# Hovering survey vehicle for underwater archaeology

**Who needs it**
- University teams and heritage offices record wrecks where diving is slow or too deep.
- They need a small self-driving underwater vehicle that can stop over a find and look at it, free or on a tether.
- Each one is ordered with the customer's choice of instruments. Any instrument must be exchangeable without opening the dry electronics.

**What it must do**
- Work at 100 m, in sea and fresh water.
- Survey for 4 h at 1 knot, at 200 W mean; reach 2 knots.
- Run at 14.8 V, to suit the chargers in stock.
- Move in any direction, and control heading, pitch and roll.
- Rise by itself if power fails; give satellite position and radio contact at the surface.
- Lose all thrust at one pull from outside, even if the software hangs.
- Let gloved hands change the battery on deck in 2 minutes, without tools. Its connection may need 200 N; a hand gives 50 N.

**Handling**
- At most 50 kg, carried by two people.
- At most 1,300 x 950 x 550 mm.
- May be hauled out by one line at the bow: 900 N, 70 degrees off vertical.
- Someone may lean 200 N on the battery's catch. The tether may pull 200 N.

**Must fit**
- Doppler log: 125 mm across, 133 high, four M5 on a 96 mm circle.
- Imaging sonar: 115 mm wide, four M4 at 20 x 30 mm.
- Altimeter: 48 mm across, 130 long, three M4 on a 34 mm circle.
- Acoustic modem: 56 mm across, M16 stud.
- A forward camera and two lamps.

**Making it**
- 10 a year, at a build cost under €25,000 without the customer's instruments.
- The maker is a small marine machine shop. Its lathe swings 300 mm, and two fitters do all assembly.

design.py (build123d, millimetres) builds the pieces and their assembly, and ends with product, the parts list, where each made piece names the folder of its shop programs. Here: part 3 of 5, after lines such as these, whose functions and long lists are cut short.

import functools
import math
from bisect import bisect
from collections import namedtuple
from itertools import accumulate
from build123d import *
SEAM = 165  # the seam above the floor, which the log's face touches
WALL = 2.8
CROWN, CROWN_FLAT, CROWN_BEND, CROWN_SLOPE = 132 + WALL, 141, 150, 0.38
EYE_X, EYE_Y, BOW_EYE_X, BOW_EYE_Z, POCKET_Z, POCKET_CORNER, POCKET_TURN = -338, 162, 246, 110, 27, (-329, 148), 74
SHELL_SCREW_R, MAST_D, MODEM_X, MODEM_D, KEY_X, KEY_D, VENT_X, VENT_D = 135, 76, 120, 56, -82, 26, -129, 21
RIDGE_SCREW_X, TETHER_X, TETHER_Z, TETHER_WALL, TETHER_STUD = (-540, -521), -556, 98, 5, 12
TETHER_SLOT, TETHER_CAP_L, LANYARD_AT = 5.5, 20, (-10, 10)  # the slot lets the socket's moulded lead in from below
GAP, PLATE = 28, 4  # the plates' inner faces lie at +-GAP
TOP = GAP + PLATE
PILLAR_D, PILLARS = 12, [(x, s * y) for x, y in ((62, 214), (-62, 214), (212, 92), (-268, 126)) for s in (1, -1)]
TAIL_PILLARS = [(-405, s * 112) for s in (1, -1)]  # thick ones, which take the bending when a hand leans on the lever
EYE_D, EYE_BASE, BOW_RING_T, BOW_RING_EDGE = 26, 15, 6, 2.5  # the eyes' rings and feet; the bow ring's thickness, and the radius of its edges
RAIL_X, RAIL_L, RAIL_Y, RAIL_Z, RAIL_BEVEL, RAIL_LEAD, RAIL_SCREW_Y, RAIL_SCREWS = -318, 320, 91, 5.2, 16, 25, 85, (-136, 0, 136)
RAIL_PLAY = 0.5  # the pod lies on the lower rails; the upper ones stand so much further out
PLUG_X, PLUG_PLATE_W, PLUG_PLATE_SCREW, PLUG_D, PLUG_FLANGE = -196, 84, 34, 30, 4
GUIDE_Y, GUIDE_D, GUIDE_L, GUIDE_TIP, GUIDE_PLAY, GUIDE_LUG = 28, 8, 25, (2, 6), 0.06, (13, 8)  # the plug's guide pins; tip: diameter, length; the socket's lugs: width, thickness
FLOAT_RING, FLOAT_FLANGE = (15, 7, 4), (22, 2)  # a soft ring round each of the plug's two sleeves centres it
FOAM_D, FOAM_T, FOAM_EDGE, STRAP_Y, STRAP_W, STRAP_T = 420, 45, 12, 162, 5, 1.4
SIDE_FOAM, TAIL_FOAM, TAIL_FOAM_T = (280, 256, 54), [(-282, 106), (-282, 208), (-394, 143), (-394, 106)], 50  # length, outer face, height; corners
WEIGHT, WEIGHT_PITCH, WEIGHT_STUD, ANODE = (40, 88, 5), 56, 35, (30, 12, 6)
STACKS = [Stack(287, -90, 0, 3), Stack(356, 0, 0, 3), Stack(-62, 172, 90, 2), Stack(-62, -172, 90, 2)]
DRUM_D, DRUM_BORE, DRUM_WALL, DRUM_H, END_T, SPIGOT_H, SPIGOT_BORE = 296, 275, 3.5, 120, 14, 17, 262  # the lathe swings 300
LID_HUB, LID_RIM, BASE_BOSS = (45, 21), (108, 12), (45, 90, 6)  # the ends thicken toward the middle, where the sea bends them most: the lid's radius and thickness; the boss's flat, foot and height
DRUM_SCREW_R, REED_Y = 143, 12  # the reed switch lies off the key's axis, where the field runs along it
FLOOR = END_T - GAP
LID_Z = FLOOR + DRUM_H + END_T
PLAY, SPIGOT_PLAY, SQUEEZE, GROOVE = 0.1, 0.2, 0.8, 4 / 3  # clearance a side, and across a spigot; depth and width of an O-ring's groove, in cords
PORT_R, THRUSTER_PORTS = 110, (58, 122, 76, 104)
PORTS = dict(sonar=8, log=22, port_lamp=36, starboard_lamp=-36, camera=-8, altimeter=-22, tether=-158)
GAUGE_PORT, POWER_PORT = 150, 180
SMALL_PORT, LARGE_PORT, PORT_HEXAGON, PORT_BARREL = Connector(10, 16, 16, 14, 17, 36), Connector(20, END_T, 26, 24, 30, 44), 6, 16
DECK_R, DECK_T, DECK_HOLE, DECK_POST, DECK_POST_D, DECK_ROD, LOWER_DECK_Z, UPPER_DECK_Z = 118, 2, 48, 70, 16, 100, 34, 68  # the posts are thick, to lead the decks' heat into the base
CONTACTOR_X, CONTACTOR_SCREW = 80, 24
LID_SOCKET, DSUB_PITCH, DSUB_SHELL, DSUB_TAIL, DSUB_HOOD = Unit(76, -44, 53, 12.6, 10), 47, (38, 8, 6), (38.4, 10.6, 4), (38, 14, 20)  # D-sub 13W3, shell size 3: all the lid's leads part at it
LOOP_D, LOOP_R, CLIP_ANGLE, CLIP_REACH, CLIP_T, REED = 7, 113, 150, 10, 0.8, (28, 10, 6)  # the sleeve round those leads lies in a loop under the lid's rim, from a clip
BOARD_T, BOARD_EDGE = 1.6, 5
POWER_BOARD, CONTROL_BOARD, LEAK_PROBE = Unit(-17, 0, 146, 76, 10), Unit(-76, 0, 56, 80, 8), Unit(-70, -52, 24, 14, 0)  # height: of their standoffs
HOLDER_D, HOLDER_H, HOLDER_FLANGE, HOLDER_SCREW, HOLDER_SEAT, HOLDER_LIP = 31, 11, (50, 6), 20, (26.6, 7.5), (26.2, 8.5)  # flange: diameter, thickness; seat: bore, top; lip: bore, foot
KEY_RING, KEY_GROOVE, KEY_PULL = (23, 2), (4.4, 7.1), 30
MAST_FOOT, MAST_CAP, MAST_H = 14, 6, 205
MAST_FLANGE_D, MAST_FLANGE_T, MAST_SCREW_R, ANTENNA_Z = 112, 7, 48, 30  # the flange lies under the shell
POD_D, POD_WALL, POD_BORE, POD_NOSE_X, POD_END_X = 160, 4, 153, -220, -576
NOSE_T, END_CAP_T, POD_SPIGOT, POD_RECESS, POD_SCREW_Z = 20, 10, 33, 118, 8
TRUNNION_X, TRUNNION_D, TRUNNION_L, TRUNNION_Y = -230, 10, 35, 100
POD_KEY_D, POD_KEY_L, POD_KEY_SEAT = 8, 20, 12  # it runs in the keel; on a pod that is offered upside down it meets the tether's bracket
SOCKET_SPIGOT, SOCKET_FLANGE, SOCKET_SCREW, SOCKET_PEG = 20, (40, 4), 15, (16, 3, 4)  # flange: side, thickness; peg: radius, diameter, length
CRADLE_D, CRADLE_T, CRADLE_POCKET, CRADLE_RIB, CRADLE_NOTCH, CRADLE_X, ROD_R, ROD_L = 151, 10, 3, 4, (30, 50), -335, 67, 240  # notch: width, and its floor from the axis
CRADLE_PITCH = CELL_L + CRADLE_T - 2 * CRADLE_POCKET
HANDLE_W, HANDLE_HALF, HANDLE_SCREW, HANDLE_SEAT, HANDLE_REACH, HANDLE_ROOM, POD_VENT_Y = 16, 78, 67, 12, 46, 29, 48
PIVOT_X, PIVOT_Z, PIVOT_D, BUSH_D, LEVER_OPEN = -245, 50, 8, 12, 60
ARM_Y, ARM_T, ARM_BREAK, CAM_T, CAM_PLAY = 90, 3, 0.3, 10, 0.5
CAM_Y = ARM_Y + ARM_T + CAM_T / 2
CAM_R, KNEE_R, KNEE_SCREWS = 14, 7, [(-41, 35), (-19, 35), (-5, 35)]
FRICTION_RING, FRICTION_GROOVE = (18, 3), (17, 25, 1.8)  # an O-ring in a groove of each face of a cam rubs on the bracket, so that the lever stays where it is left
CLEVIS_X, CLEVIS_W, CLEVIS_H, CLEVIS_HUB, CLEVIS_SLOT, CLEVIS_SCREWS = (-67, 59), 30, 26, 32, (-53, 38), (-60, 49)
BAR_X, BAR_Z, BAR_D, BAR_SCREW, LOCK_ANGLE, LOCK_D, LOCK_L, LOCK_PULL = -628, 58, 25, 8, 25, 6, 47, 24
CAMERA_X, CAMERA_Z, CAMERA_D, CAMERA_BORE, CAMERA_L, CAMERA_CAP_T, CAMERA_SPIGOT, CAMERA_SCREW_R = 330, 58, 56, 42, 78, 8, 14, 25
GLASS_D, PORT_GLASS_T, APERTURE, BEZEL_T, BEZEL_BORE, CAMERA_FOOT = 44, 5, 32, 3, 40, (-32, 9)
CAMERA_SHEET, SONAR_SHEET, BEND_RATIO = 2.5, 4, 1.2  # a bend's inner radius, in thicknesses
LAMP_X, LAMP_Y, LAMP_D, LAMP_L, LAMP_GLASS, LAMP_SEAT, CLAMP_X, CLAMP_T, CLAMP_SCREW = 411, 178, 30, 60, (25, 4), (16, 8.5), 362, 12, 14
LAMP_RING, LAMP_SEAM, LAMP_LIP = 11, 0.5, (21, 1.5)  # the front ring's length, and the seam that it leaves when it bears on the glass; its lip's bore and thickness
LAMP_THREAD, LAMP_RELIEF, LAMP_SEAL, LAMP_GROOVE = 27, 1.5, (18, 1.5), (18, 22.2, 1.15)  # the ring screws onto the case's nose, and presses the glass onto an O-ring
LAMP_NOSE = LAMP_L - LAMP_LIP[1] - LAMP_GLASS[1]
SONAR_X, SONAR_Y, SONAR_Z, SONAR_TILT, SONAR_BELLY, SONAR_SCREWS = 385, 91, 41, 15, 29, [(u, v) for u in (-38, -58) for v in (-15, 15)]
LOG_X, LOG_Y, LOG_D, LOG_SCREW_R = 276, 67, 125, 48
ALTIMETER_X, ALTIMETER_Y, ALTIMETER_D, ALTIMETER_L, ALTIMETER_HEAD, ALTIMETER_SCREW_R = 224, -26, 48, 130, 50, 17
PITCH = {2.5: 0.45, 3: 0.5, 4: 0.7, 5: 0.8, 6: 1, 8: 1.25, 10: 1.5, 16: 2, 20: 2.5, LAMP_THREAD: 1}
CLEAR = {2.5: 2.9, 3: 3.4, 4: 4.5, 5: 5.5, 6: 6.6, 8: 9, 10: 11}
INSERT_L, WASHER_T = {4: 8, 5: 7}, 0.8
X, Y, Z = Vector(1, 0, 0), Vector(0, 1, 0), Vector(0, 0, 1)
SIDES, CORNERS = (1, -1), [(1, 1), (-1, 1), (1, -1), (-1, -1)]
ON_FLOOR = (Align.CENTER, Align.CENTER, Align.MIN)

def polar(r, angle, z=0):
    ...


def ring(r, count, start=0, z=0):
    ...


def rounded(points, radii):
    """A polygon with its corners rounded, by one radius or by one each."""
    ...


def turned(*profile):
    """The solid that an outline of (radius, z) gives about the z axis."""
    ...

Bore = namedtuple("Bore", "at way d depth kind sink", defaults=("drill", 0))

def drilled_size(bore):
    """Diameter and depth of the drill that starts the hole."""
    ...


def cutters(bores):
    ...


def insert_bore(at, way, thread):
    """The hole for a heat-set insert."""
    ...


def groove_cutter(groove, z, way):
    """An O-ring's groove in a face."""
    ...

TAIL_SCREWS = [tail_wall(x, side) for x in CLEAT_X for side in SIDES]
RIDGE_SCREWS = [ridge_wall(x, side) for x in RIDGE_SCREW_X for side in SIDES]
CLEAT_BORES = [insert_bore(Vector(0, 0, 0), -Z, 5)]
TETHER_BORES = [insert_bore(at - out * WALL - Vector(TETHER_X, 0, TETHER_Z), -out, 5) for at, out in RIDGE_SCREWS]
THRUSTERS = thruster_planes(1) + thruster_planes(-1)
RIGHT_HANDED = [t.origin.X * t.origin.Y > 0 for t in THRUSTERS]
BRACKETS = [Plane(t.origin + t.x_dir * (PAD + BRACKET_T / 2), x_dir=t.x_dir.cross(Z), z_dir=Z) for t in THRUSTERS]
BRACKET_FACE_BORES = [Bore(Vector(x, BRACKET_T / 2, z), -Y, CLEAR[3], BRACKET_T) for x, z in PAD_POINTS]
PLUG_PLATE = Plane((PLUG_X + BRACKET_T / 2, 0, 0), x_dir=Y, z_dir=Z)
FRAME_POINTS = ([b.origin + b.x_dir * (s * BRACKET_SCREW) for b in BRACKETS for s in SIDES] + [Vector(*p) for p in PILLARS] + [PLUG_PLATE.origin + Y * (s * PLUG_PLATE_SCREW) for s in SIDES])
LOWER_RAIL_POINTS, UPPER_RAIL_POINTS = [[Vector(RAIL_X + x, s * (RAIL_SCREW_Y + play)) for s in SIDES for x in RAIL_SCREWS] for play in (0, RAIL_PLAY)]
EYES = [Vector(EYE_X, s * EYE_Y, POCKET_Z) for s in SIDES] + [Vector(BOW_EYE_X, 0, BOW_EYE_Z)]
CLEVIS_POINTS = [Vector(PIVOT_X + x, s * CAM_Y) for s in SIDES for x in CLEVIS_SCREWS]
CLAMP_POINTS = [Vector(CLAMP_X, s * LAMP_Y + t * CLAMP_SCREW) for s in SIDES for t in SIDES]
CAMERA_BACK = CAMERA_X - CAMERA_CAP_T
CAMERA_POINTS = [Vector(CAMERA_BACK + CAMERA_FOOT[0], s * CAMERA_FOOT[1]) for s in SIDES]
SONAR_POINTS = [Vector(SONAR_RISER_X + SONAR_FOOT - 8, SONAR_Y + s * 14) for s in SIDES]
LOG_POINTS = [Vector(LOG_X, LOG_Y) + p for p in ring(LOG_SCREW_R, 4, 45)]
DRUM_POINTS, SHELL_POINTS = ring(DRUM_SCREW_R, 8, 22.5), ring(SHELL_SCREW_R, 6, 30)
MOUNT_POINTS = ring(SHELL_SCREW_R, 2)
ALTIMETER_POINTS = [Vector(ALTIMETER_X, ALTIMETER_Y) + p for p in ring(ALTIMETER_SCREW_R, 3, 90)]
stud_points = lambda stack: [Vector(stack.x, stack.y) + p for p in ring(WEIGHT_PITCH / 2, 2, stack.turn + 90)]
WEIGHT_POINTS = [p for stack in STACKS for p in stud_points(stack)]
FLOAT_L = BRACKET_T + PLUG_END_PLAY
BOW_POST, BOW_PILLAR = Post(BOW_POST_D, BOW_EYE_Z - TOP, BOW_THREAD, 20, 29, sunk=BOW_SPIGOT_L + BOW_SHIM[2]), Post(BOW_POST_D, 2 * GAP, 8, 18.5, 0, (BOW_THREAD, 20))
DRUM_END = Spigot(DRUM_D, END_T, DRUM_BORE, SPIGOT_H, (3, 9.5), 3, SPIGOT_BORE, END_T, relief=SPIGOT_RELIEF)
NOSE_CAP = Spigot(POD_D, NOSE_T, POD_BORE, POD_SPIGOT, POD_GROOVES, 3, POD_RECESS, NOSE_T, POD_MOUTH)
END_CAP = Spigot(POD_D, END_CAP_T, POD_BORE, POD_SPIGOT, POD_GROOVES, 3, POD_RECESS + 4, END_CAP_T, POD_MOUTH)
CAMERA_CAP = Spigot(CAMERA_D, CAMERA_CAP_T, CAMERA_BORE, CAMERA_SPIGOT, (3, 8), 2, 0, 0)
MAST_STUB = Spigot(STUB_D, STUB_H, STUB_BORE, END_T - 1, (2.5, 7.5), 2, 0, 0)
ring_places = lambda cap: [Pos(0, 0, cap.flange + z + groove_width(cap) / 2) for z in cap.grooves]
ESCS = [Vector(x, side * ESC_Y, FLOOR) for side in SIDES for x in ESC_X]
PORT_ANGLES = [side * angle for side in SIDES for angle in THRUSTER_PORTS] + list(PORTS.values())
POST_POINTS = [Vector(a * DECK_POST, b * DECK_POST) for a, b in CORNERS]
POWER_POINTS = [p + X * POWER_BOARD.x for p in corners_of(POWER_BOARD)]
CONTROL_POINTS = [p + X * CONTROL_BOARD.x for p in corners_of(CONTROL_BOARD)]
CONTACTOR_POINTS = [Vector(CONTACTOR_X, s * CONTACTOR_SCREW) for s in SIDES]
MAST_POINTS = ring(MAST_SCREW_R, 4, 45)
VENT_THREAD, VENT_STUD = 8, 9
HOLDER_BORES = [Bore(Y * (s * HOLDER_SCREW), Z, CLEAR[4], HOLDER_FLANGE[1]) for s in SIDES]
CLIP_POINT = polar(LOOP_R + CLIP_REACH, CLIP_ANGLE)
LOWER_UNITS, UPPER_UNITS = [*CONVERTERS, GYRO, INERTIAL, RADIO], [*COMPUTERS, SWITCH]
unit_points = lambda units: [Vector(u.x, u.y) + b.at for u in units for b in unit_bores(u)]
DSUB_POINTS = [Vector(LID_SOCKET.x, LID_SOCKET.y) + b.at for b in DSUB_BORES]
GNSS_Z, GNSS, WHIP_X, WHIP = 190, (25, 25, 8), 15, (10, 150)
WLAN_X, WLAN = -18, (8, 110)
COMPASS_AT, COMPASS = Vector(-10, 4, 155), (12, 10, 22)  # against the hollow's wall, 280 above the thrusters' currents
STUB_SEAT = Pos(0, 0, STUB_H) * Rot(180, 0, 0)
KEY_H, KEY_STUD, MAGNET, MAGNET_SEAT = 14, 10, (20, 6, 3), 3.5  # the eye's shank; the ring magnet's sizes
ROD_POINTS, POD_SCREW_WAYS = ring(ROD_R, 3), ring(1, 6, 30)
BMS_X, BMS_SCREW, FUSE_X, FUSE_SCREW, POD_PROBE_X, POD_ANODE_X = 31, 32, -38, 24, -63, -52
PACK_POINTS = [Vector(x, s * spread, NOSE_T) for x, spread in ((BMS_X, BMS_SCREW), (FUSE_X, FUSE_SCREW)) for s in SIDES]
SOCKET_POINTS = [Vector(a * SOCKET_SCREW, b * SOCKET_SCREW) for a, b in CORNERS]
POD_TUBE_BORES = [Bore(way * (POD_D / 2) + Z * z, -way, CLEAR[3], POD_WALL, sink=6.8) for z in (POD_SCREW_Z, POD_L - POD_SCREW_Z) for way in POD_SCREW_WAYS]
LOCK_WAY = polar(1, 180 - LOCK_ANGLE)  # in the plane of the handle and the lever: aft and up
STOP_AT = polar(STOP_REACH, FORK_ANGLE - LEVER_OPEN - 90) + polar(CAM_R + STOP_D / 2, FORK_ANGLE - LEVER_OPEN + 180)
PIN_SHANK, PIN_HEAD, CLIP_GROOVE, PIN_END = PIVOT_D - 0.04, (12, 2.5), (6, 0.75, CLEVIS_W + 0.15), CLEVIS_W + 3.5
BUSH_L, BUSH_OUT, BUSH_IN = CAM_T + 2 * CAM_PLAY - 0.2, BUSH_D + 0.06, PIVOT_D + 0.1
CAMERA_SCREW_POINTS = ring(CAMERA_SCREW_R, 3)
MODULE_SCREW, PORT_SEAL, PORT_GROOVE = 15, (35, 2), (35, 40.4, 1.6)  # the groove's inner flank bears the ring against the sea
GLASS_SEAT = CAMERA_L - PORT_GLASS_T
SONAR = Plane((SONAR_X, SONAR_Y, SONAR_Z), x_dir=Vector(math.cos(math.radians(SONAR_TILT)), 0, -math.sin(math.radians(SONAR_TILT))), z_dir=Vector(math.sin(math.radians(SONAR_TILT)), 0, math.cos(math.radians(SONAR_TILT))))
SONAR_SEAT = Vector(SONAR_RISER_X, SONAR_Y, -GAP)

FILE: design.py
def make_sonar_face():
    with BuildPart() as part:
        extrude(rounded([(10, -48.5), (61, -48.5), (61, 48.5), (10, 48.5)], [0, 24, 24, 0]), 25, both=True)
        fillet([e for e in part.edges() if abs(e.center().Z) > 24 and e.center().X > 11], 6)
    return part.part


LAMP_BORE = Bore(X * 0, Z, 10, 17, "tap")
LAMP_SHOULDER, LAMP_FLOOR, RING_FOOT = LAMP_L - LAMP_RING - LAMP_SEAM, LAMP_NOSE - LAMP_SEAT[1], LAMP_L - LAMP_RING
LAMP_NECK_D, RING_RELIEF_D = LAMP_THREAD - 1.5, LAMP_THREAD + 0.2
lamp_thread = lambda male, start: [{"male": male, "d": LAMP_THREAD, "pitch": PITCH[LAMP_THREAD], "from": [0, 0, start], "to": [0, 0, LAMP_NOSE]}]


def make_lamp_case():
    r, core, nose, seat = LAMP_D / 2, drilled_size(LAMP_BORE)[0] / 2, LAMP_THREAD / 2, LAMP_SEAT[0] / 2
    with BuildPart() as part:
        add(turned((core, 0), (r - 1, 0), (r, 1), (r, LAMP_SHOULDER), (nose, LAMP_SHOULDER), (nose, LAMP_NOSE - 0.7), (nose - 0.7, LAMP_NOSE), (seat, LAMP_NOSE), (seat, LAMP_FLOOR), (core, LAMP_FLOOR)))
        add([*cutters([LAMP_BORE]), groove_cutter((LAMP_NECK_D, LAMP_D, LAMP_RELIEF), LAMP_SHOULDER, 1), groove_cutter(LAMP_GROOVE, LAMP_NOSE, -1)], mode=Mode.SUBTRACT)
    return part.part


def ring_bore(thread_d):
    """From the front ring's foot: the thread, the seat that centres the glass, the lip."""
    glass, (bore, thick), step = LAMP_GLASS[0] / 2 + PLAY, LAMP_LIP, LAMP_NOSE + LAMP_RELIEF
    return [(thread_d / 2, RING_FOOT), (thread_d / 2, step), (glass, step), (glass, LAMP_L - thick), (bore / 2, LAMP_L - thick), (bore / 2, LAMP_L)]

def make_lamp_bezel():
    """The front ring, drawn where it sits on the case."""
    r = LAMP_D / 2
    with BuildPart() as part:
        add(turned(*ring_bore(LAMP_THREAD), (r - 1, LAMP_L), (r, LAMP_L - 1), (r, RING_FOOT)))
        add(groove_cutter((LAMP_GLASS[0], RING_RELIEF_D, LAMP_RELIEF), LAMP_NOSE, 1), mode=Mode.SUBTRACT)
    return part.part


CLAMP_EAR, CLAMP_EAR_Z = 10, 26
CLAMP_BORES = [insert_bore(Vector(s * CLAMP_SCREW, -GAP), Y, 4) for s in SIDES] + [insert_bore(Vector(-CLAMP_EAR, CLAMP_EAR_Z), X, 4)]


def make_lamp_clamp():
    r = LAMP_D / 2 + 5
    with BuildPart() as part:
        with BuildSketch():
            Circle(r)
            Rectangle(2 * r, GAP, align=(Align.CENTER, Align.MAX))
            Rectangle(2 * CLAMP_EAR, CLAMP_EAR_Z + 6, align=(Align.CENTER, Align.MIN))
            Circle(LAMP_D / 2 + 0.05, mode=Mode.SUBTRACT)
            Rectangle(2, 2 * CLAMP_EAR_Z, align=(Align.CENTER, Align.MIN), mode=Mode.SUBTRACT)
        extrude(amount=CLAMP_T / 2, both=True)
        add(cutters([*CLAMP_BORES, Bore(Vector(CLAMP_EAR, CLAMP_EAR_Z), -X, CLEAR[4], CLAMP_EAR - 1, "flat")]), mode=Mode.SUBTRACT)
    return part.part


LOG_H, LOG_HEAD = SEAM - TOP, 24
LOG_BORES = [Bore(p, -Z, 5, 12, "tap") for p in ring(LOG_SCREW_R, 4, 45)]


def make_log_body():
    r, low = LOG_D / 2, LOG_HEAD - LOG_H
    with BuildPart() as part:
        add(turned((0, 22), (9, 22), (11, 20), (11, 0), (r, 0), (r, -20), (r - 1, -20.5), (r, -21), (r, low + 13), (r - 1.5, low + 12), (r, low + 11), (r, low), (0, low)))
        add(cutters(LOG_BORES), mode=Mode.SUBTRACT)
    return part.part


def make_log_head():
    """Four transducer faces, leaning outward."""
    with BuildPart() as part:
        Cylinder(LOG_D / 2, LOG_HEAD, align=ON_FLOOR)
        for a in range(45, 360, 90):
            split(bisect_by=Plane(polar(22, a), z_dir=polar(-math.tan(math.radians(25)), a, 1)))
        with Locations(ring(LOG_D / 2 - 4, 4)):  # notches, and in them the heads of its screws
            Cylinder(5, LOG_HEAD - 4, align=ON_FLOOR, mode=Mode.SUBTRACT)
            with Locations((0, 0, LOG_HEAD - 8)):
                Cylinder(3.5, 4, align=ON_FLOOR)
    return part.part


ALTIMETER_BORES = [Bore(p, -Z, 4, 9, "tap") for p in ring(ALTIMETER_SCREW_R, 3, 90)]


def make_altimeter_body():
    r, low = ALTIMETER_D / 2, ALTIMETER_HEAD - ALTIMETER_L
    with BuildPart() as part:
        add(turned((0, 22), (7, 22), (8, 21), (8, 0), (r - 1, 0), (r, -1), (r, low), (0, low)))
        add(cutters(ALTIMETER_BORES), mode=Mode.SUBTRACT)
    return part.part


def make_altimeter_head():
    with BuildPart() as part:
        Cylinder(ALTIMETER_D / 2, ALTIMETER_HEAD, align=ON_FLOOR)
        fillet(part.edges().sort_by(Axis.Z)[0], 2)
    return part.part


# ---------------------------------------------------------------- standard parts

def make_disc(d, h):
    with BuildPart() as part:
        Cylinder(d / 2, h, align=ON_FLOOR)
    return part.part


def make_screw(kind, d, length):
    """ISO 4762 cap, ISO 7380 button or ISO 10642 countersunk head, with its hexagon socket."""
    r, key = d / 2, {3: 2.5, 4: 3, 5: 4, 6: 5, 8: 6}[d]
    if kind == "ISO4762":
        across = {3: 5.5, 4: 7, 5: 8.5, 6: 10, 8: 13}[d] / 2
        top, head = d, [(r, 0), (across, 0), (across, 0.9 * d), (across - 0.1 * d, d)]
    elif kind == "ISO7380":
        top, key, head = 0.55 * d, 0.6 * d, [(r, 0), (0.95 * d, 0), (0.95 * d, 0.08 * d), (0.8 * d, 0.32 * d), (0.6 * d, 0.47 * d), (0.4 * d, 0.55 * d)]
    else:
        top, key, head = 0, 0.6 * d, [(r, -0.62 * d), (1.12 * d, 0)]
    with BuildPart() as part:
        add(turned((0, -length), (0.38 * d, -length), (r, 0.12 * d - length), *head, (0, top)))
        with BuildSketch(Plane.XY.offset(top)):
            RegularPolygon(key / 2, 6, major_radius=False)
        extrude(amount=-0.4 * d, mode=Mode.SUBTRACT)
    return part.part


def make_tapping_screw(d, length):
    with BuildPart() as part:
        add(turned((0, -length), (0.2 * d, -length), (d / 2, d - length), (d / 2, 0), (2.75, 0), (2.75, 1.4), (1.8, 2.4), (0, 2.4)))
        with Locations((0, 0, 2.4)), PolarLocations(0, 2, angular_range=180):
            Box(3, 0.6, 2.4, mode=Mode.SUBTRACT)
    return part.part


def make_thumb_screw(d, length):
    """Its knurl is drawn plain."""
    with BuildPart() as part:
        add(make_rod(d, length))
        Cylinder(d, 14, align=ON_FLOOR)
    return part.part


def make_lock_nut(d):
    across, high, collar = {4: (7, 3.2, 5), 5: (8, 4.7, 6.2)}[d]
    with BuildPart() as part:
        with BuildSketch():
            RegularPolygon(across / 2, 6, major_radius=False)
        extrude(amount=high)
        Cylinder(across / 2 - 0.3, collar, align=ON_FLOOR)
        Cylinder(d / 2, collar, align=ON_FLOOR, mode=Mode.SUBTRACT)
    return part.part


def make_plain_nut(d, across, high):
    with BuildPart() as part:
        with BuildSketch():
            RegularPolygon(across / 2, 6, major_radius=False)
            Circle(d / 2, mode=Mode.SUBTRACT)
        extrude(amount=high)
    return part.part


def make_washer(d, bore, high):
    with BuildPart() as part:
        Cylinder(d / 2, high, align=ON_FLOOR)
        Hole(bore / 2)
    return part.part


def make_grooved_pin(d, length, grooved):
    """The crests beside its three grooves bite into a hole of size d; they are drawn as one round."""
    r, crest, end = d / 2, d / 2 + 0.025, d / 10
    with BuildPart() as part:
        add(turned((0, 0), (r - end, 0), (crest, end), (crest, grooved - end), (r, grooved - end), *[(r, length - end)] * (grooved < length), (r - end, length), (0, length)))
        with PolarLocations(r, 3):
            Box(end, end / 2, grooved, align=ON_FLOOR, mode=Mode.SUBTRACT)
    return part.part


def make_rod(d, length):
    with BuildPart() as part:
        Cylinder(d / 2, length, align=(Align.CENTER, Align.CENTER, Align.MAX))
        chamfer(part.edges().sort_by(Axis.Z)[0], d / 10)
    return part.part


def make_stud(d, length):
    """A self-clinching stud, flush with the sheet."""
    with BuildPart() as part:
        Cylinder(d / 2, length, align=ON_FLOOR)
        chamfer(part.edges().sort_by(Axis.Z)[-1], 0.12 * d)
    return part.part


def make_o_ring(bore, cord):
    with BuildPart() as part:
        Torus((bore + cord) / 2, cord / 2)
    return part.part


def make_clip():
    with BuildPart() as part:
        with BuildSketch():
            Circle(6)
            Circle(CLIP_GROOVE[0] / 2, mode=Mode.SUBTRACT)
            Polygon((0, -2.6), (6, -3.4), (6, 3.4), (0, 2.6), align=None, mode=Mode.SUBTRACT)
        extrude(amount=0.7)
    return part.part


def make_insert(d):
    """Its knurl is drawn plain."""
    with BuildPart() as part:
        add(turned((d / 2, 0), (d / 2 + 0.5, 0), (d / 2 + 0.5, -INSERT_L[d]), (d / 2, -INSERT_L[d])))
    return part.part


def make_clinch_standoff(length):
    with BuildPart() as part:
        Cylinder(2.1, length, align=ON_FLOOR)
        Cylinder(1.5, length, align=ON_FLOOR, mode=Mode.SUBTRACT)
    return part.part


def make_fitting(thread, stud, across, hexagon, d, high, bore=0):
    """A bulkhead fitting: stud below z = 0, hexagon and round body above. Its face seal lies under the hexagon; a rubber seal in the bore is squeezed onto the cable, and grips it."""
    with BuildPart() as part:
        Cylinder(d / 2, high, align=ON_FLOOR)
        chamfer(part.edges().sort_by(Axis.Z)[-1], 1)
        Cylinder(thread / 2, stud, align=(Align.CENTER, Align.CENTER, Align.MAX))
        if hexagon:
            with BuildSketch():
                RegularPolygon(across / 2 + 0.01, 6, major_radius=False)
            extrude(amount=hexagon)
        if bore:
            Hole(bore / 2)
    return part.part


def keyed_round(d, play=0):
    """A connector's insert, with its keyway."""
    with BuildSketch(mode=Mode.PRIVATE) as insert:
        Circle(d / 2 - play)
        with Locations((d / 2, 0)):
            Rectangle(3 + 2 * play, 2 + 2 * play, mode=Mode.SUBTRACT)
    return insert.face()


def make_port_socket(size):
    """A bulkhead socket, tight with or without its plug. Its contacts are not drawn."""
    with BuildPart() as part:
        add(make_fitting(size.thread, size.stud, size.across, PORT_HEXAGON, size.barrel, PORT_BARREL))
        extrude(Plane.XY.offset(PORT_BARREL) * keyed_round(size.barrel - 5), PORT_BARREL - PORT_HEXAGON, dir=-Z, mode=Mode.SUBTRACT)
    return part.part


def make_port_plug(size):
    """Drawn where it sits on its socket. The locking sleeve, which turns on it, is drawn as one with it."""
    r, barrel, mouth = size.sleeve / 2, size.barrel / 2, PORT_HEXAGON + 1
    with BuildPart() as part:
        add(turned((0, PORT_BARREL), (barrel, PORT_BARREL), (barrel, mouth), (r, mouth), (r, PORT_BARREL + 5), (barrel, PORT_BARREL + 6), (barrel - 2.5, size.length), (0, size.length)))
        extrude(Plane.XY.offset(PORT_BARREL) * keyed_round(size.barrel - 5, PLAY), PORT_BARREL - mouth, dir=-Z)
    return part.part


def make_vent():
    with BuildPart() as part:
        add(make_fitting(VENT_THREAD, VENT_STUD, 0, 0, VENT_D, KEY_H))
        with BuildSketch(Plane.XY.offset(KEY_H)):
            RegularPolygon(2, 6, major_radius=False)
        extrude(amount=-4, mode=Mode.SUBTRACT)
    return part.part


def make_standoff(d, length, stud):
    with BuildPart() as part:
        with BuildSketch():
            RegularPolygon({3: 5.5, 4: 7}[d] / 2, 6, major_radius=False)
        extrude(amount=length)
        Cylinder(d / 2, stud, align=(Align.CENTER, Align.CENTER, Align.MAX))
        with Locations((0, 0, length)):
            Cylinder(d / 2, 4.5 * d, mode=Mode.SUBTRACT)
    return part.part


def make_eye(across, base, thread, stud):
    """An eye nut, or with a stud an eye bolt."""
    wire = across / 11
    with BuildPart() as part:
        Cone(base / 2, base / 2 - 1, base / 2, align=ON_FLOOR)
        with Locations((0, 0, base / 4 + across / 2 - wire)):
            Torus(across / 2 - wire, wire, rotation=(90, 0, 0))
        if stud:
            Cylinder(thread / 2, stud, align=(Align.CENTER, Align.CENTER, Align.MAX))
        else:
            Cylinder(thread / 2, base / 2 + 1, align=ON_FLOOR, mode=Mode.SUBTRACT)
    return part.part


# ---------------------------------------------------------------- where everything sits

UP = Z * SEAM


def at(point, way=Z, x_dir=None):
    """A place in the vehicle, with its z along way."""
    return Plane(Vector(point) + UP, x_dir=x_dir, z_dir=way).location


def on(plane):
    return Pos(UP) * plane.location


def level(points, z, way=Z):
    return [at((*tuple(p)[:2], z), way) for p in points]


def within(place, points, z, way=Z):
    """Places in a piece's own coordinates."""
    return [place * Plane((*tuple(p)[:2], z), z_dir=way).location for p in points]


ORIGIN, OVER = [(0, 0)], Rot(180, 0, 0)
HULL, BASE, LID = at((0, 0, 0), Z, X), at((0, 0, -GAP), Z, X), at((0, 0, LID_Z), -Z, X)
NOSE, STERN_CAP, TUBE = at((POD_NOSE_X, 0, 0), -X, Z), at((POD_END_X, 0, 0), X, Z), at((POD_NOSE_X - NOSE_T, 0, 0), -X, Z)
CAMERA, CAMERA_REAR = at((CAMERA_X, 0, CAMERA_Z), X, Z), at((CAMERA_BACK, 0, CAMERA_Z), X, Z)
LAMPS = [at((LAMP_X - LAMP_L, s * LAMP_Y, 0), X, Z) for s in SIDES]
ANODES = [BASE * Pos(0, 0, -BASE_BOSS[2]) * OVER, NOSE * Pos(POD_ANODE_X, 0) * OVER]
KEY, MAST = at((KEY_X, 0, LID_Z), Z, X), at((0, 0, LID_Z), Z, X)
upright = lambda x, y, z: at((x, y, z), -Y, X)  # for what is drawn in the vehicle's side view
board_z = lambda board, floor: floor + board.height + BOARD_T
POWER_TOP, CONTROL_TOP = board_z(POWER_BOARD, FLOOR), board_z(CONTROL_BOARD, UPPER_DECK_Z + DECK_T)
DSUB_TOP = UPPER_DECK_Z + DECK_T + LID_SOCKET.height
EYE_TURN, EYE_STUD, BOW_STUD = -33, 22, 40
LOCK_OUT = Vector(LOCK_WAY.X, 0, LOCK_WAY.Y)
ROD_END = POD_NOSE_X - NOSE_T - POD_SPIGOT + 11 - ROD_L
CRADLES = [at((CRADLE_X - k * CRADLE_PITCH, 0, 0), -X, Z) for k in range(3)]
GLAND = dict(thread=10, stud=16, across=16, hexagon=6, d=13, high=18, bore=6.2)
under_base = lambda angles: level([polar(PORT_R, a) for a in angles], -GAP, -Z)
SOCKETS = {"Thruster": (SMALL_PORT, under_base(PORT_ANGLES[:8])), "Signal": (SMALL_PORT, under_base(PORTS.values())), "Power": (LARGE_PORT, under_base([POWER_PORT]))}
STANDOFFS = {"Top standoff": (4, CROWN - WALL - LID_Z, 8), "Bottom standoff": (4, CROWN - WALL - TOP, 12), "Board standoff": (3, POWER_BOARD.height, 6)}
# Screws from metal into metal that have no lock nut, and screwed-in studs, are set with removable thread locker. It cracks PC and ASA, so no screw or stud
# that touches a duct, a shell or another plastic gets any: those are bought with a dry nylon patch
SCREWS = {  # standard, thread, length; all of A4 stainless steel
    "Pad screw": ("ISO4762", 3, 16), "Upper frame screw": ("ISO4762", 5, 14), "Lower frame screw": ("ISO4762", 5, 14), "Rail screw": ("ISO4762", 4, 12), "Mount screw": ("ISO4762", 5, 12),
    "Post screw": ("ISO4762", 6, 16), "Plug screw": ("ISO4762", 4, 20), "Bracket screw": ("ISO4762", 5, 14), "Log screw": ("ISO4762", 5, 14), "Clamp screw": ("ISO4762", 4, 20),
    "Clamp foot screw": ("ISO4762", 4, 12), "Sonar screw": ("ISO4762", 4, 10), "Foot screw": ("ISO4762", 4, 14), "Camera screw": ("ISO4762", 3, 18), "Bezel screw": ("ISO7380", 3, 10),
    "Module screw": ("ISO4762", 3, 8), "Base screw": ("ISO4762", 4, 22), "Lid screw": ("ISO4762", 4, 22), "Mast screw": ("ISO7380", 4, 14), "Contactor screw": ("ISO4762", 4, 10),
    "Board screw": ("ISO7380", 3, 6), "Unit screw": ("ISO7380", 3, 6), "Pack screw": ("ISO4762", 3, 10), "Pod screw": ("ISO10642", 3, 10),
    "Handle screw": ("ISO4762", 5, 25), "Knee screw": ("ISO7380", 4, 18), "Bar screw": ("ISO4762", 4, 14), "Top screw": ("ISO7380", 4, 10), "Bottom screw": ("ISO7380", 4, 10),
    "Tail screw": ("ISO7380", 5, 10), "Anode screw": ("ISO4762", 5, 12), "Ridge screw": ("ISO7380", 5, 10), "Socket screw": ("ISO4762", 4, 12), "Altimeter screw": ("ISO4762", 4, 10),
    "Holder screw": ("ISO7380", 4, 12), "Harness screw": ("ISO7380", 3, 6), "Bow screw": ("ISO4762", 8, 20)}
PLACES = {
    "Upper shell": [HULL], "Lower shell": [HULL * OVER], "Tether bracket": [at((TETHER_X, 0, TETHER_Z), Z, X)], "Tether socket": [at((TETHER_X, 0, TETHER_Z), -X, Z)],
    "Tether nut": [at((TETHER_X + TETHER_WALL, 0, TETHER_Z), X, Z)], "Lanyard screw": [at(Vector(TETHER_X, 0, TETHER_Z) + Vector(0, *LANYARD_AT), -X)],
    "Grip core": [HULL, HULL * OVER], "Seam tongue": [HULL],
    **{f"{end} tunnel {hand}": [HULL, HULL * OVER] for end in ("Bow", "Stern") for hand in ("left", "right")},
    "Seam cleat": [at(p - out * WALL, out, Z.cross(out)) for p, out in TAIL_SCREWS], "Tail screw": [at(p, out) for p, out in TAIL_SCREWS], "Ridge screw": [at(p, out) for p, out in RIDGE_SCREWS],
    "Top standoff": level(SHELL_POINTS, LID_Z), "Top screw": level(SHELL_POINTS, CROWN), "Bottom standoff": level(SHELL_POINTS, -TOP, -Z), "Bottom screw": level(SHELL_POINTS, -CROWN, -Z),
    "Eye nut": [at(p, Z, polar(1, EYE_TURN)) for p in EYES[:2]], "Eye stud": [at(p + Z * (EYE_BASE / 2 + 0.5)) for p in EYES[:2]],
    "Bow eye": [at(EYES[2], Z, X)], "Eye shim": level(EYES[2:], BOW_EYE_Z - BOW_POST.sunk),
    "Eye post": level(EYES[:2], -GAP), "Thick pillar": level(TAIL_PILLARS, -GAP), "Bow pillar": level(EYES[2:], -GAP), "Bow stud": level(EYES[2:], GAP + (PLATE + BOW_STUD) / 2), "Bow post": level(EYES[2:], TOP),
    "Post screw": level(EYES[:2] + TAIL_PILLARS, -TOP, -Z) + level(TAIL_PILLARS, TOP), "Bow screw": level(EYES[2:], -TOP, -Z),
    **{name: [on(t) for t in THRUSTERS] for name in ("Duct", "Motor base", "Nose cone", "Stator", "Rotor")},
    "Sleeve": [on(t) * p for t in THRUSTERS for p in (Pos(0, 0, 1.1), Pos(0, 0, 30) * OVER)], "Collar": [on(t) * Pos(0, 0, 31.1) for t in THRUSTERS],
    "Right propeller": [on(t) * Rot(0, 0, 45) for t, right in zip(THRUSTERS, RIGHT_HANDED) if right], "Left propeller": [on(t) * Rot(0, 0, 15) for t, right in zip(THRUSTERS, RIGHT_HANDED) if not right],
    "Thruster bracket": [on(b) for b in BRACKETS], "Pad screw": [at(b.from_local_coords(bore.at), b.y_dir) for b in BRACKETS for bore in BRACKET_FACE_BORES],
    "Upper plate": [at((0, 0, GAP), Z, X)], "Lower plate": [at((0, 0, -TOP), Z, X)], "Pillar": level(PILLARS, -GAP),
    "Upper frame screw": level(FRAME_POINTS, TOP), "Lower frame screw": level(FRAME_POINTS, -TOP, -Z), "Mount screw": level(MOUNT_POINTS, -TOP, -Z),
    "Rail": [at((RAIL_X, s * (RAIL_SCREW_Y + play), -u * GAP), Z * u, X * (s * u)) for u, play in zip(SIDES, (0, RAIL_PLAY)) for s in SIDES], "Rail screw": level(LOWER_RAIL_POINTS, -TOP, -Z) + level(UPPER_RAIL_POINTS, TOP),
    "Plug plate": [on(PLUG_PLATE)], "Battery plug": [at((PLUG_X, 0, 0), -X, -Y)], "Plug screw": [at((PLUG_X + FLOAT_L + FLOAT_FLANGE[1], s * GUIDE_Y, 0), X) for s in SIDES],
    "Float sleeve": [at((PLUG_X + FLOAT_L, s * GUIDE_Y, 0), -X) for s in SIDES], "Float ring": [at((PLUG_X, s * GUIDE_Y, 0), X) for s in SIDES], "Washer": level(MAST_POINTS, LID_Z + MAST_FLANGE_T),
    "Lower foam": level(ORIGIN, TOP), "Upper foam": level(ORIGIN, TOP + FOAM_T), "Side foam": [at((0, 0, -GAP), Z, X), at((0, 0, SIDE_FOAM[2] - GAP), -Z, X)], "Strap": [at((0, s * STRAP_Y, 0), Z, X) for s in SIDES],
    "Tail foam": [at((0, 0, -GAP), Z, X), at((0, 0, TAIL_FOAM_T - GAP), -Z, X)], "Wing foam": [HULL, HULL * Rot(0, 0, 180)], "Crown foam": [MAST],
    **{f"Belly foam {hand}": [at((0, 0, -TOP), -Z, X)] for hand in ("left", "right")},
    "Trim weight": [at((s.x, s.y, -TOP - k * WEIGHT[2]), -Z, polar(1, s.turn)) for s in STACKS for k in range(s.plates)], "Weight stud": level(WEIGHT_POINTS, -GAP, -Z),
    **{name: [p for s in STACKS for p in level(stud_points(s), -TOP - s.plates * WEIGHT[2] - under, -Z)] for name, under in (("Weight washer", 0), ("Weight nut", 1))},
    "Anode": ANODES, "Anode screw": [p * Pos(0, 0, ANODE[2]) for p in ANODES],
    "Base": [BASE], "Drum": [at((0, 0, FLOOR), Z, X)], "Lid": [LID], "Drum seal": [end * p for end in (BASE, LID) for p in ring_places(DRUM_END)],
    "Base screw": level(DRUM_POINTS, -GAP, -Z), "Lid screw": level(DRUM_POINTS, LID_Z),
    "Penetrator": [p * OVER for p in (CAMERA_REAR, *LAMPS)], "Depth gauge": under_base([GAUGE_PORT]), **{f"{kind} {half}": places for kind, (_, places) in SOCKETS.items() for half in ("socket", "plug")},
    "Speed controller": [at(p, Z, X) for p in ESCS], "Contactor": [at((CONTACTOR_X, 0, FLOOR), Z, X)], "Contactor screw": level(CONTACTOR_POINTS, FLOOR + 3),
    "Board standoff": level(POWER_POINTS, FLOOR), "Power board": [at((POWER_BOARD.x, 0, POWER_TOP - BOARD_T), Z, X)], "Control board": [at((CONTROL_BOARD.x, 0, CONTROL_TOP - BOARD_T), Z, X)],
    "Board screw": level(POWER_POINTS, POWER_TOP) + level(CONTROL_POINTS, CONTROL_TOP), "Clinch standoff": level(CONTROL_POINTS, UPPER_DECK_Z),
    "Leak probe": [at((LEAK_PROBE.x, LEAK_PROBE.y, FLOOR), Z, X), NOSE * Pos(POD_PROBE_X, 0, NOSE_T + POD_SPIGOT), STERN_CAP * Pos(POD_PROBE_X, 0, END_CAP_T + POD_SPIGOT)],  # in the pod, 4 above its floor
    "Lower deck post": level(POST_POINTS, FLOOR), "Upper deck post": level(POST_POINTS, LOWER_DECK_Z + DECK_T), "Deck rod": level(POST_POINTS, FLOOR - 6.5 + DECK_ROD), "Deck nut": level(POST_POINTS, UPPER_DECK_Z + DECK_T),
    "Lower deck": [at((0, 0, LOWER_DECK_Z), Z, X)], "Upper deck": [at((0, 0, UPPER_DECK_Z), Z, X)],
    **{name: [at((u.x, u.y, z + DECK_T), Z, X)] for z, names, units in ((LOWER_DECK_Z, ("Converter 5 V", "Converter 12 V", "Converter 24 V", "Gyro", "Inertial unit", "Radio"), LOWER_UNITS),
       (UPPER_DECK_Z, ("Control computer", "Vision computer", "Ethernet switch"), UPPER_UNITS)) for name, u in zip(names, units)},
    "Unit screw": level(unit_points(LOWER_UNITS), LOWER_DECK_Z, -Z) + level(unit_points(UPPER_UNITS) + DSUB_POINTS, UPPER_DECK_Z, -Z),
    "Lid socket": [at((LID_SOCKET.x, LID_SOCKET.y, UPPER_DECK_Z + DECK_T), Z, X)], "Lid plug": [at((LID_SOCKET.x, LID_SOCKET.y, DSUB_TOP), Z, X)], "Thumb screw": level(DSUB_POINTS, DSUB_TOP + 1),
    "Harness clip": [at(CLIP_POINT + Z * (LID_Z - LID_RIM[1]), -Z, polar(1, CLIP_ANGLE))], "Harness screw": level([CLIP_POINT], LID_Z - LID_RIM[1] - 2 * CLIP_T, -Z),
    "Mast": [MAST], "Mast cap": [MAST * Pos(0, 0, MAST_H - MAST_CAP)], "Potting": [MAST], "Mast screw": level(MAST_POINTS, LID_Z + MAST_FLANGE_T + WASHER_T),
    "Mast stub": [MAST * STUB_SEAT], "Stub seal": [MAST * STUB_SEAT * p for p in ring_places(MAST_STUB)], "Compass": [MAST * Pos(COMPASS_AT)],
    "Satellite antenna": [MAST * Pos(0, 0, GNSS_Z)], "Whip antenna": [MAST * Pos(WHIP_X, 0, ANTENNA_Z)], "WLAN antenna": [MAST * Pos(WLAN_X, 0, ANTENNA_Z)], "Modem": level([(MODEM_X, 0)], LID_Z),
    "Vent plug": level([(VENT_X, 0)], LID_Z) + within(NOSE, [(0, POD_VENT_Y)], 0, -Z), "Reed switch": [at((KEY_X, REED_Y, LID_Z - END_T), -Z, Y)],
    "Key": [KEY], "Key magnet": [KEY * Pos(0, 0, MAGNET_SEAT - MAGNET[2])], "Key eye": [KEY * Pos(0, 0, KEY_H)], "Key ring": [KEY * Pos(0, 0, sum(KEY_GROOVE) / 2)],
    "Key holder": [KEY], "Holder screw": within(KEY, [b.at for b in HOLDER_BORES], HOLDER_FLANGE[1]),
    "Nose cap": [NOSE], "Pod tube": [TUBE], "End cap": [STERN_CAP], "Pod seal": [NOSE * p for p in ring_places(NOSE_CAP)] + [STERN_CAP * p for p in ring_places(END_CAP)],
    "Trunnion": [at((TRUNNION_X, s * (TRUNNION_Y - TRUNNION_L), 0), Y * s) for s in SIDES], "Pod key": [at((TRUNNION_X, 0, POD_KEY_SEAT - POD_D / 2), -Z)],
    "Relief valve": within(NOSE, [(0, -POD_VENT_Y)], 0, -Z), "Socket screw": within(NOSE, SOCKET_POINTS, -SOCKET_FLANGE[1], -Z),
    "Battery socket": [at((POD_NOSE_X, 0, 0), X, Y)], "Protection board": [NOSE * Pos(BMS_X, 0, NOSE_T)], "Main fuse": [NOSE * Pos(FUSE_X, 0, NOSE_T)], "Pack screw": within(NOSE, PACK_POINTS, NOSE_T + 3),
    "Tie rod": within(NOSE, ROD_POINTS, POD_NOSE_X - ROD_END), "Cradle": CRADLES, "Rod nut": within(CRADLES[0], ROD_POINTS, 0, -Z) + within(CRADLES[2], ROD_POINTS, CRADLE_T),
    "Cell block": [c * Pos(0, 0, CRADLE_T - CRADLE_POCKET) * Rot(0, 0, turn) for c in CRADLES[:2] for turn in (0, 180)],
    "Handle": [upright(POD_END_X, 0, 0)], "Handle screw": [at((POD_END_X - HANDLE_SEAT, 0, s * HANDLE_SCREW), -X) for s in SIDES],
    "Lever bracket": [at((PIVOT_X, s * CAM_Y, TOP), Z, X) for s in SIDES], "Bracket screw": level(CLEVIS_POINTS, GAP, -Z),
    "Stop pin": [upright(PIVOT_X + STOP_AT.X, s * CAM_Y + CLEVIS_W / 2, PIVOT_Z + STOP_AT.Y) for s in SIDES],
    "Pivot pin": [at((PIVOT_X, s * (CAM_Y + CLEVIS_W / 2), PIVOT_Z), Y * -s) for s in SIDES], "Clip": [at((PIVOT_X, s * (CAM_Y + CLEVIS_W / 2 - CLIP_GROOVE[2] - 0.02), PIVOT_Z), Y * -s, -Z) for s in SIDES],
    "Cam": [upright(PIVOT_X, s * CAM_Y + CAM_T / 2, PIVOT_Z) for s in SIDES], "Bush": [upright(PIVOT_X, s * CAM_Y + BUSH_L / 2, PIVOT_Z) for s in SIDES],
    "Friction ring": [upright(PIVOT_X, s * CAM_Y + face * (CAM_T + CAM_PLAY - FRICTION_GROOVE[2]) / 2, PIVOT_Z) for s in SIDES for face in SIDES],
    "Arm": [upright(PIVOT_X, s * (ARM_Y + ARM_T / 2) + ARM_T / 2, PIVOT_Z) for s in SIDES], "Crossbar": [upright(BAR_X, 0, BAR_Z)],

    **{name: [at((PIVOT_X + x, s * (CAM_Y + CAM_T / 2), PIVOT_Z + z), Y * s) for s in SIDES for x, z in points] for name, points in (("Knee bolt", KNEE_SCREWS[::2]), ("Knee screw", KNEE_SCREWS[1:2]))},
    "Knee nut": [at((PIVOT_X + x, s * ARM_Y, PIVOT_Z + z), Y * -s, X) for s in SIDES for x, z in KNEE_SCREWS],
    "Bar screw": [at((BAR_X + a * BAR_SCREW, s * (ARM_Y + ARM_T), BAR_Z), Y * s) for a, s in CORNERS],
    "Lock pin": [at(Vector(BAR_X, 0, BAR_Z) + LOCK_OUT * (BAR_D / 2), LOCK_OUT) * Rot(0, 0, 20)],
    "Camera case": [CAMERA], "Camera cap": [CAMERA_REAR], "Camera seal": [CAMERA_REAR * p for p in ring_places(CAMERA_CAP)], "Port seal": [CAMERA * Pos(0, 0, GLASS_SEAT - PORT_GROOVE[2] / 2)],
    "Dome port": [CAMERA * Pos(0, 0, GLASS_SEAT)], "Bezel": [CAMERA * Pos(0, 0, CAMERA_L)], "Bezel screw": within(CAMERA, CAMERA_SCREW_POINTS, CAMERA_L + BEZEL_T),
    "Camera module": [CAMERA * Pos(0, 0, CAMERA_SPIGOT)], "Module screw": within(CAMERA, [(0, s * MODULE_SCREW) for s in SIDES], CAMERA_SPIGOT + 3),
    "Camera bracket": [at((CAMERA_BACK, 0, TOP), Z, X)], "Camera screw": within(CAMERA_REAR, CAMERA_SCREW_POINTS, -CAMERA_SHEET, -Z),
    "Foot screw": level(SONAR_POINTS, -TOP, -Z) + level(CAMERA_POINTS, TOP + CAMERA_SHEET), "Foot nut": level(SONAR_POINTS, SONAR_SHEET - GAP) + level(CAMERA_POINTS, GAP, -Z),
    "Sonar body": [on(SONAR)], "Sonar face": [on(SONAR)], "Sonar bracket": [at(SONAR_SEAT, Z, X)], "Sonar screw": within(on(SONAR), SONAR_SCREWS, -SONAR_BELLY - SONAR_SHEET, -Z),
    "Lamp case": LAMPS, "Lamp bezel": LAMPS, "Lamp glass": [p * Pos(0, 0, LAMP_NOSE) for p in LAMPS], "Lamp LED": [p * Pos(0, 0, LAMP_FLOOR) for p in LAMPS],
    "Lamp seal": [p * Pos(0, 0, LAMP_NOSE - LAMP_GROOVE[2] / 2) for p in LAMPS],
    "Lamp clamp": [at((CLAMP_X, s * LAMP_Y, 0), X * s, Y * s) for s in SIDES], "Clamp screw": [at((CLAMP_X, s * (LAMP_Y + CLAMP_EAR), CLAMP_EAR_Z), Y * s) for s in SIDES],
    "Clamp foot screw": level(CLAMP_POINTS, -TOP, -Z), "Log body": [at((LOG_X, LOG_Y, -TOP), Z, X)], "Log head": [at((LOG_X, LOG_Y, -SEAM), Z, X)], "Log screw": level(LOG_POINTS, -GAP),
    "Altimeter body": [at((ALTIMETER_X, ALTIMETER_Y, -TOP), Z, X)], "Altimeter head": [at((ALTIMETER_X, ALTIMETER_Y, -TOP - ALTIMETER_L), Z, X)], "Altimeter screw": level(ALTIMETER_POINTS, -GAP)}
mouths = lambda name, bores: [place * Plane(b.at, z_dir=-b.way).location for place in PLACES[name] for b in bores]
PLACES |= {"Pod screw": mouths("Pod tube", POD_TUBE_BORES), "Large insert": mouths("Seam cleat", CLEAT_BORES) + mouths("Tether bracket", TETHER_BORES), "Small insert": mouths("Lamp clamp", CLAMP_BORES)}


def placed(name, piece=None):
    piece = piece or (make_screw(*SCREWS[name]) if name in SCREWS else make_standoff(*STANDOFFS[name]))
    return [place * piece for place in PLACES[name]]


def named(name, first=1, last=None):
    return [f"{name}-{k}" for k in range(first, (last or len(PLACES[name])) + 1)]


def one(name, k=1):
    return [f"{name}-{k}"]


def propeller_of(k):
    right = RIGHT_HANDED[k - 1]
    return f"{'Right' if right else 'Left'} propeller-{RIGHT_HANDED[:k].count(right)}"


# ---------------------------------------------------------------- cables

def lead(d, colour, *corners, body="frame"):
    """A cable along straights, with bends of three diameters' radius at the corners."""
    corners = [Vector(p) + UP for p in corners]
    ways = [(b - a).normalized() for a, b in zip(corners, corners[1:])]
    through = [(corners[0], ways[0])]
    for corner, before, after in zip(corners[1:], ways, ways[1:]):
        reach = 3.1 * d * math.tan(math.radians(before.get_angle(after)) / 2)
        through += [(corner - before * reach, before), (corner + after * reach, after)]
    return {"d": d, "finish": f"{colour} rubber", "through": [[body, p, way] for p, way in through + [(corners[-1], ways[-1])]]}


def flat(point, z):
    return Vector(*tuple(point)[:2], z)


def arch(a, z, b):
    return [a, flat(a, z), flat(b, z), b]


def face_of(unit, deck_z, way, along=0, z=6):
    """A terminal on the side of a unit."""
    return Vector(unit.x + way.X * unit.length / 2, unit.y + way.Y * unit.width / 2, deck_z + DECK_T + z) + Z.cross(way) * along


def through_deck(a, spot, b):
    """From a terminal on one deck, through the upper deck's middle, to one on the other."""
    return [a, flat(spot, Vector(a).Z), flat(spot, Vector(b).Z), b]


def riser(a, z, angle, top, b):
    """Up from the base, past the rims of the decks."""
    gap = polar(DECK_R + 9, angle)
    return [a, flat(a, z), flat(gap, z), flat(gap, top), *([flat(b, top)] if abs(Vector(b).Z - top) > 0.1 else []), b]
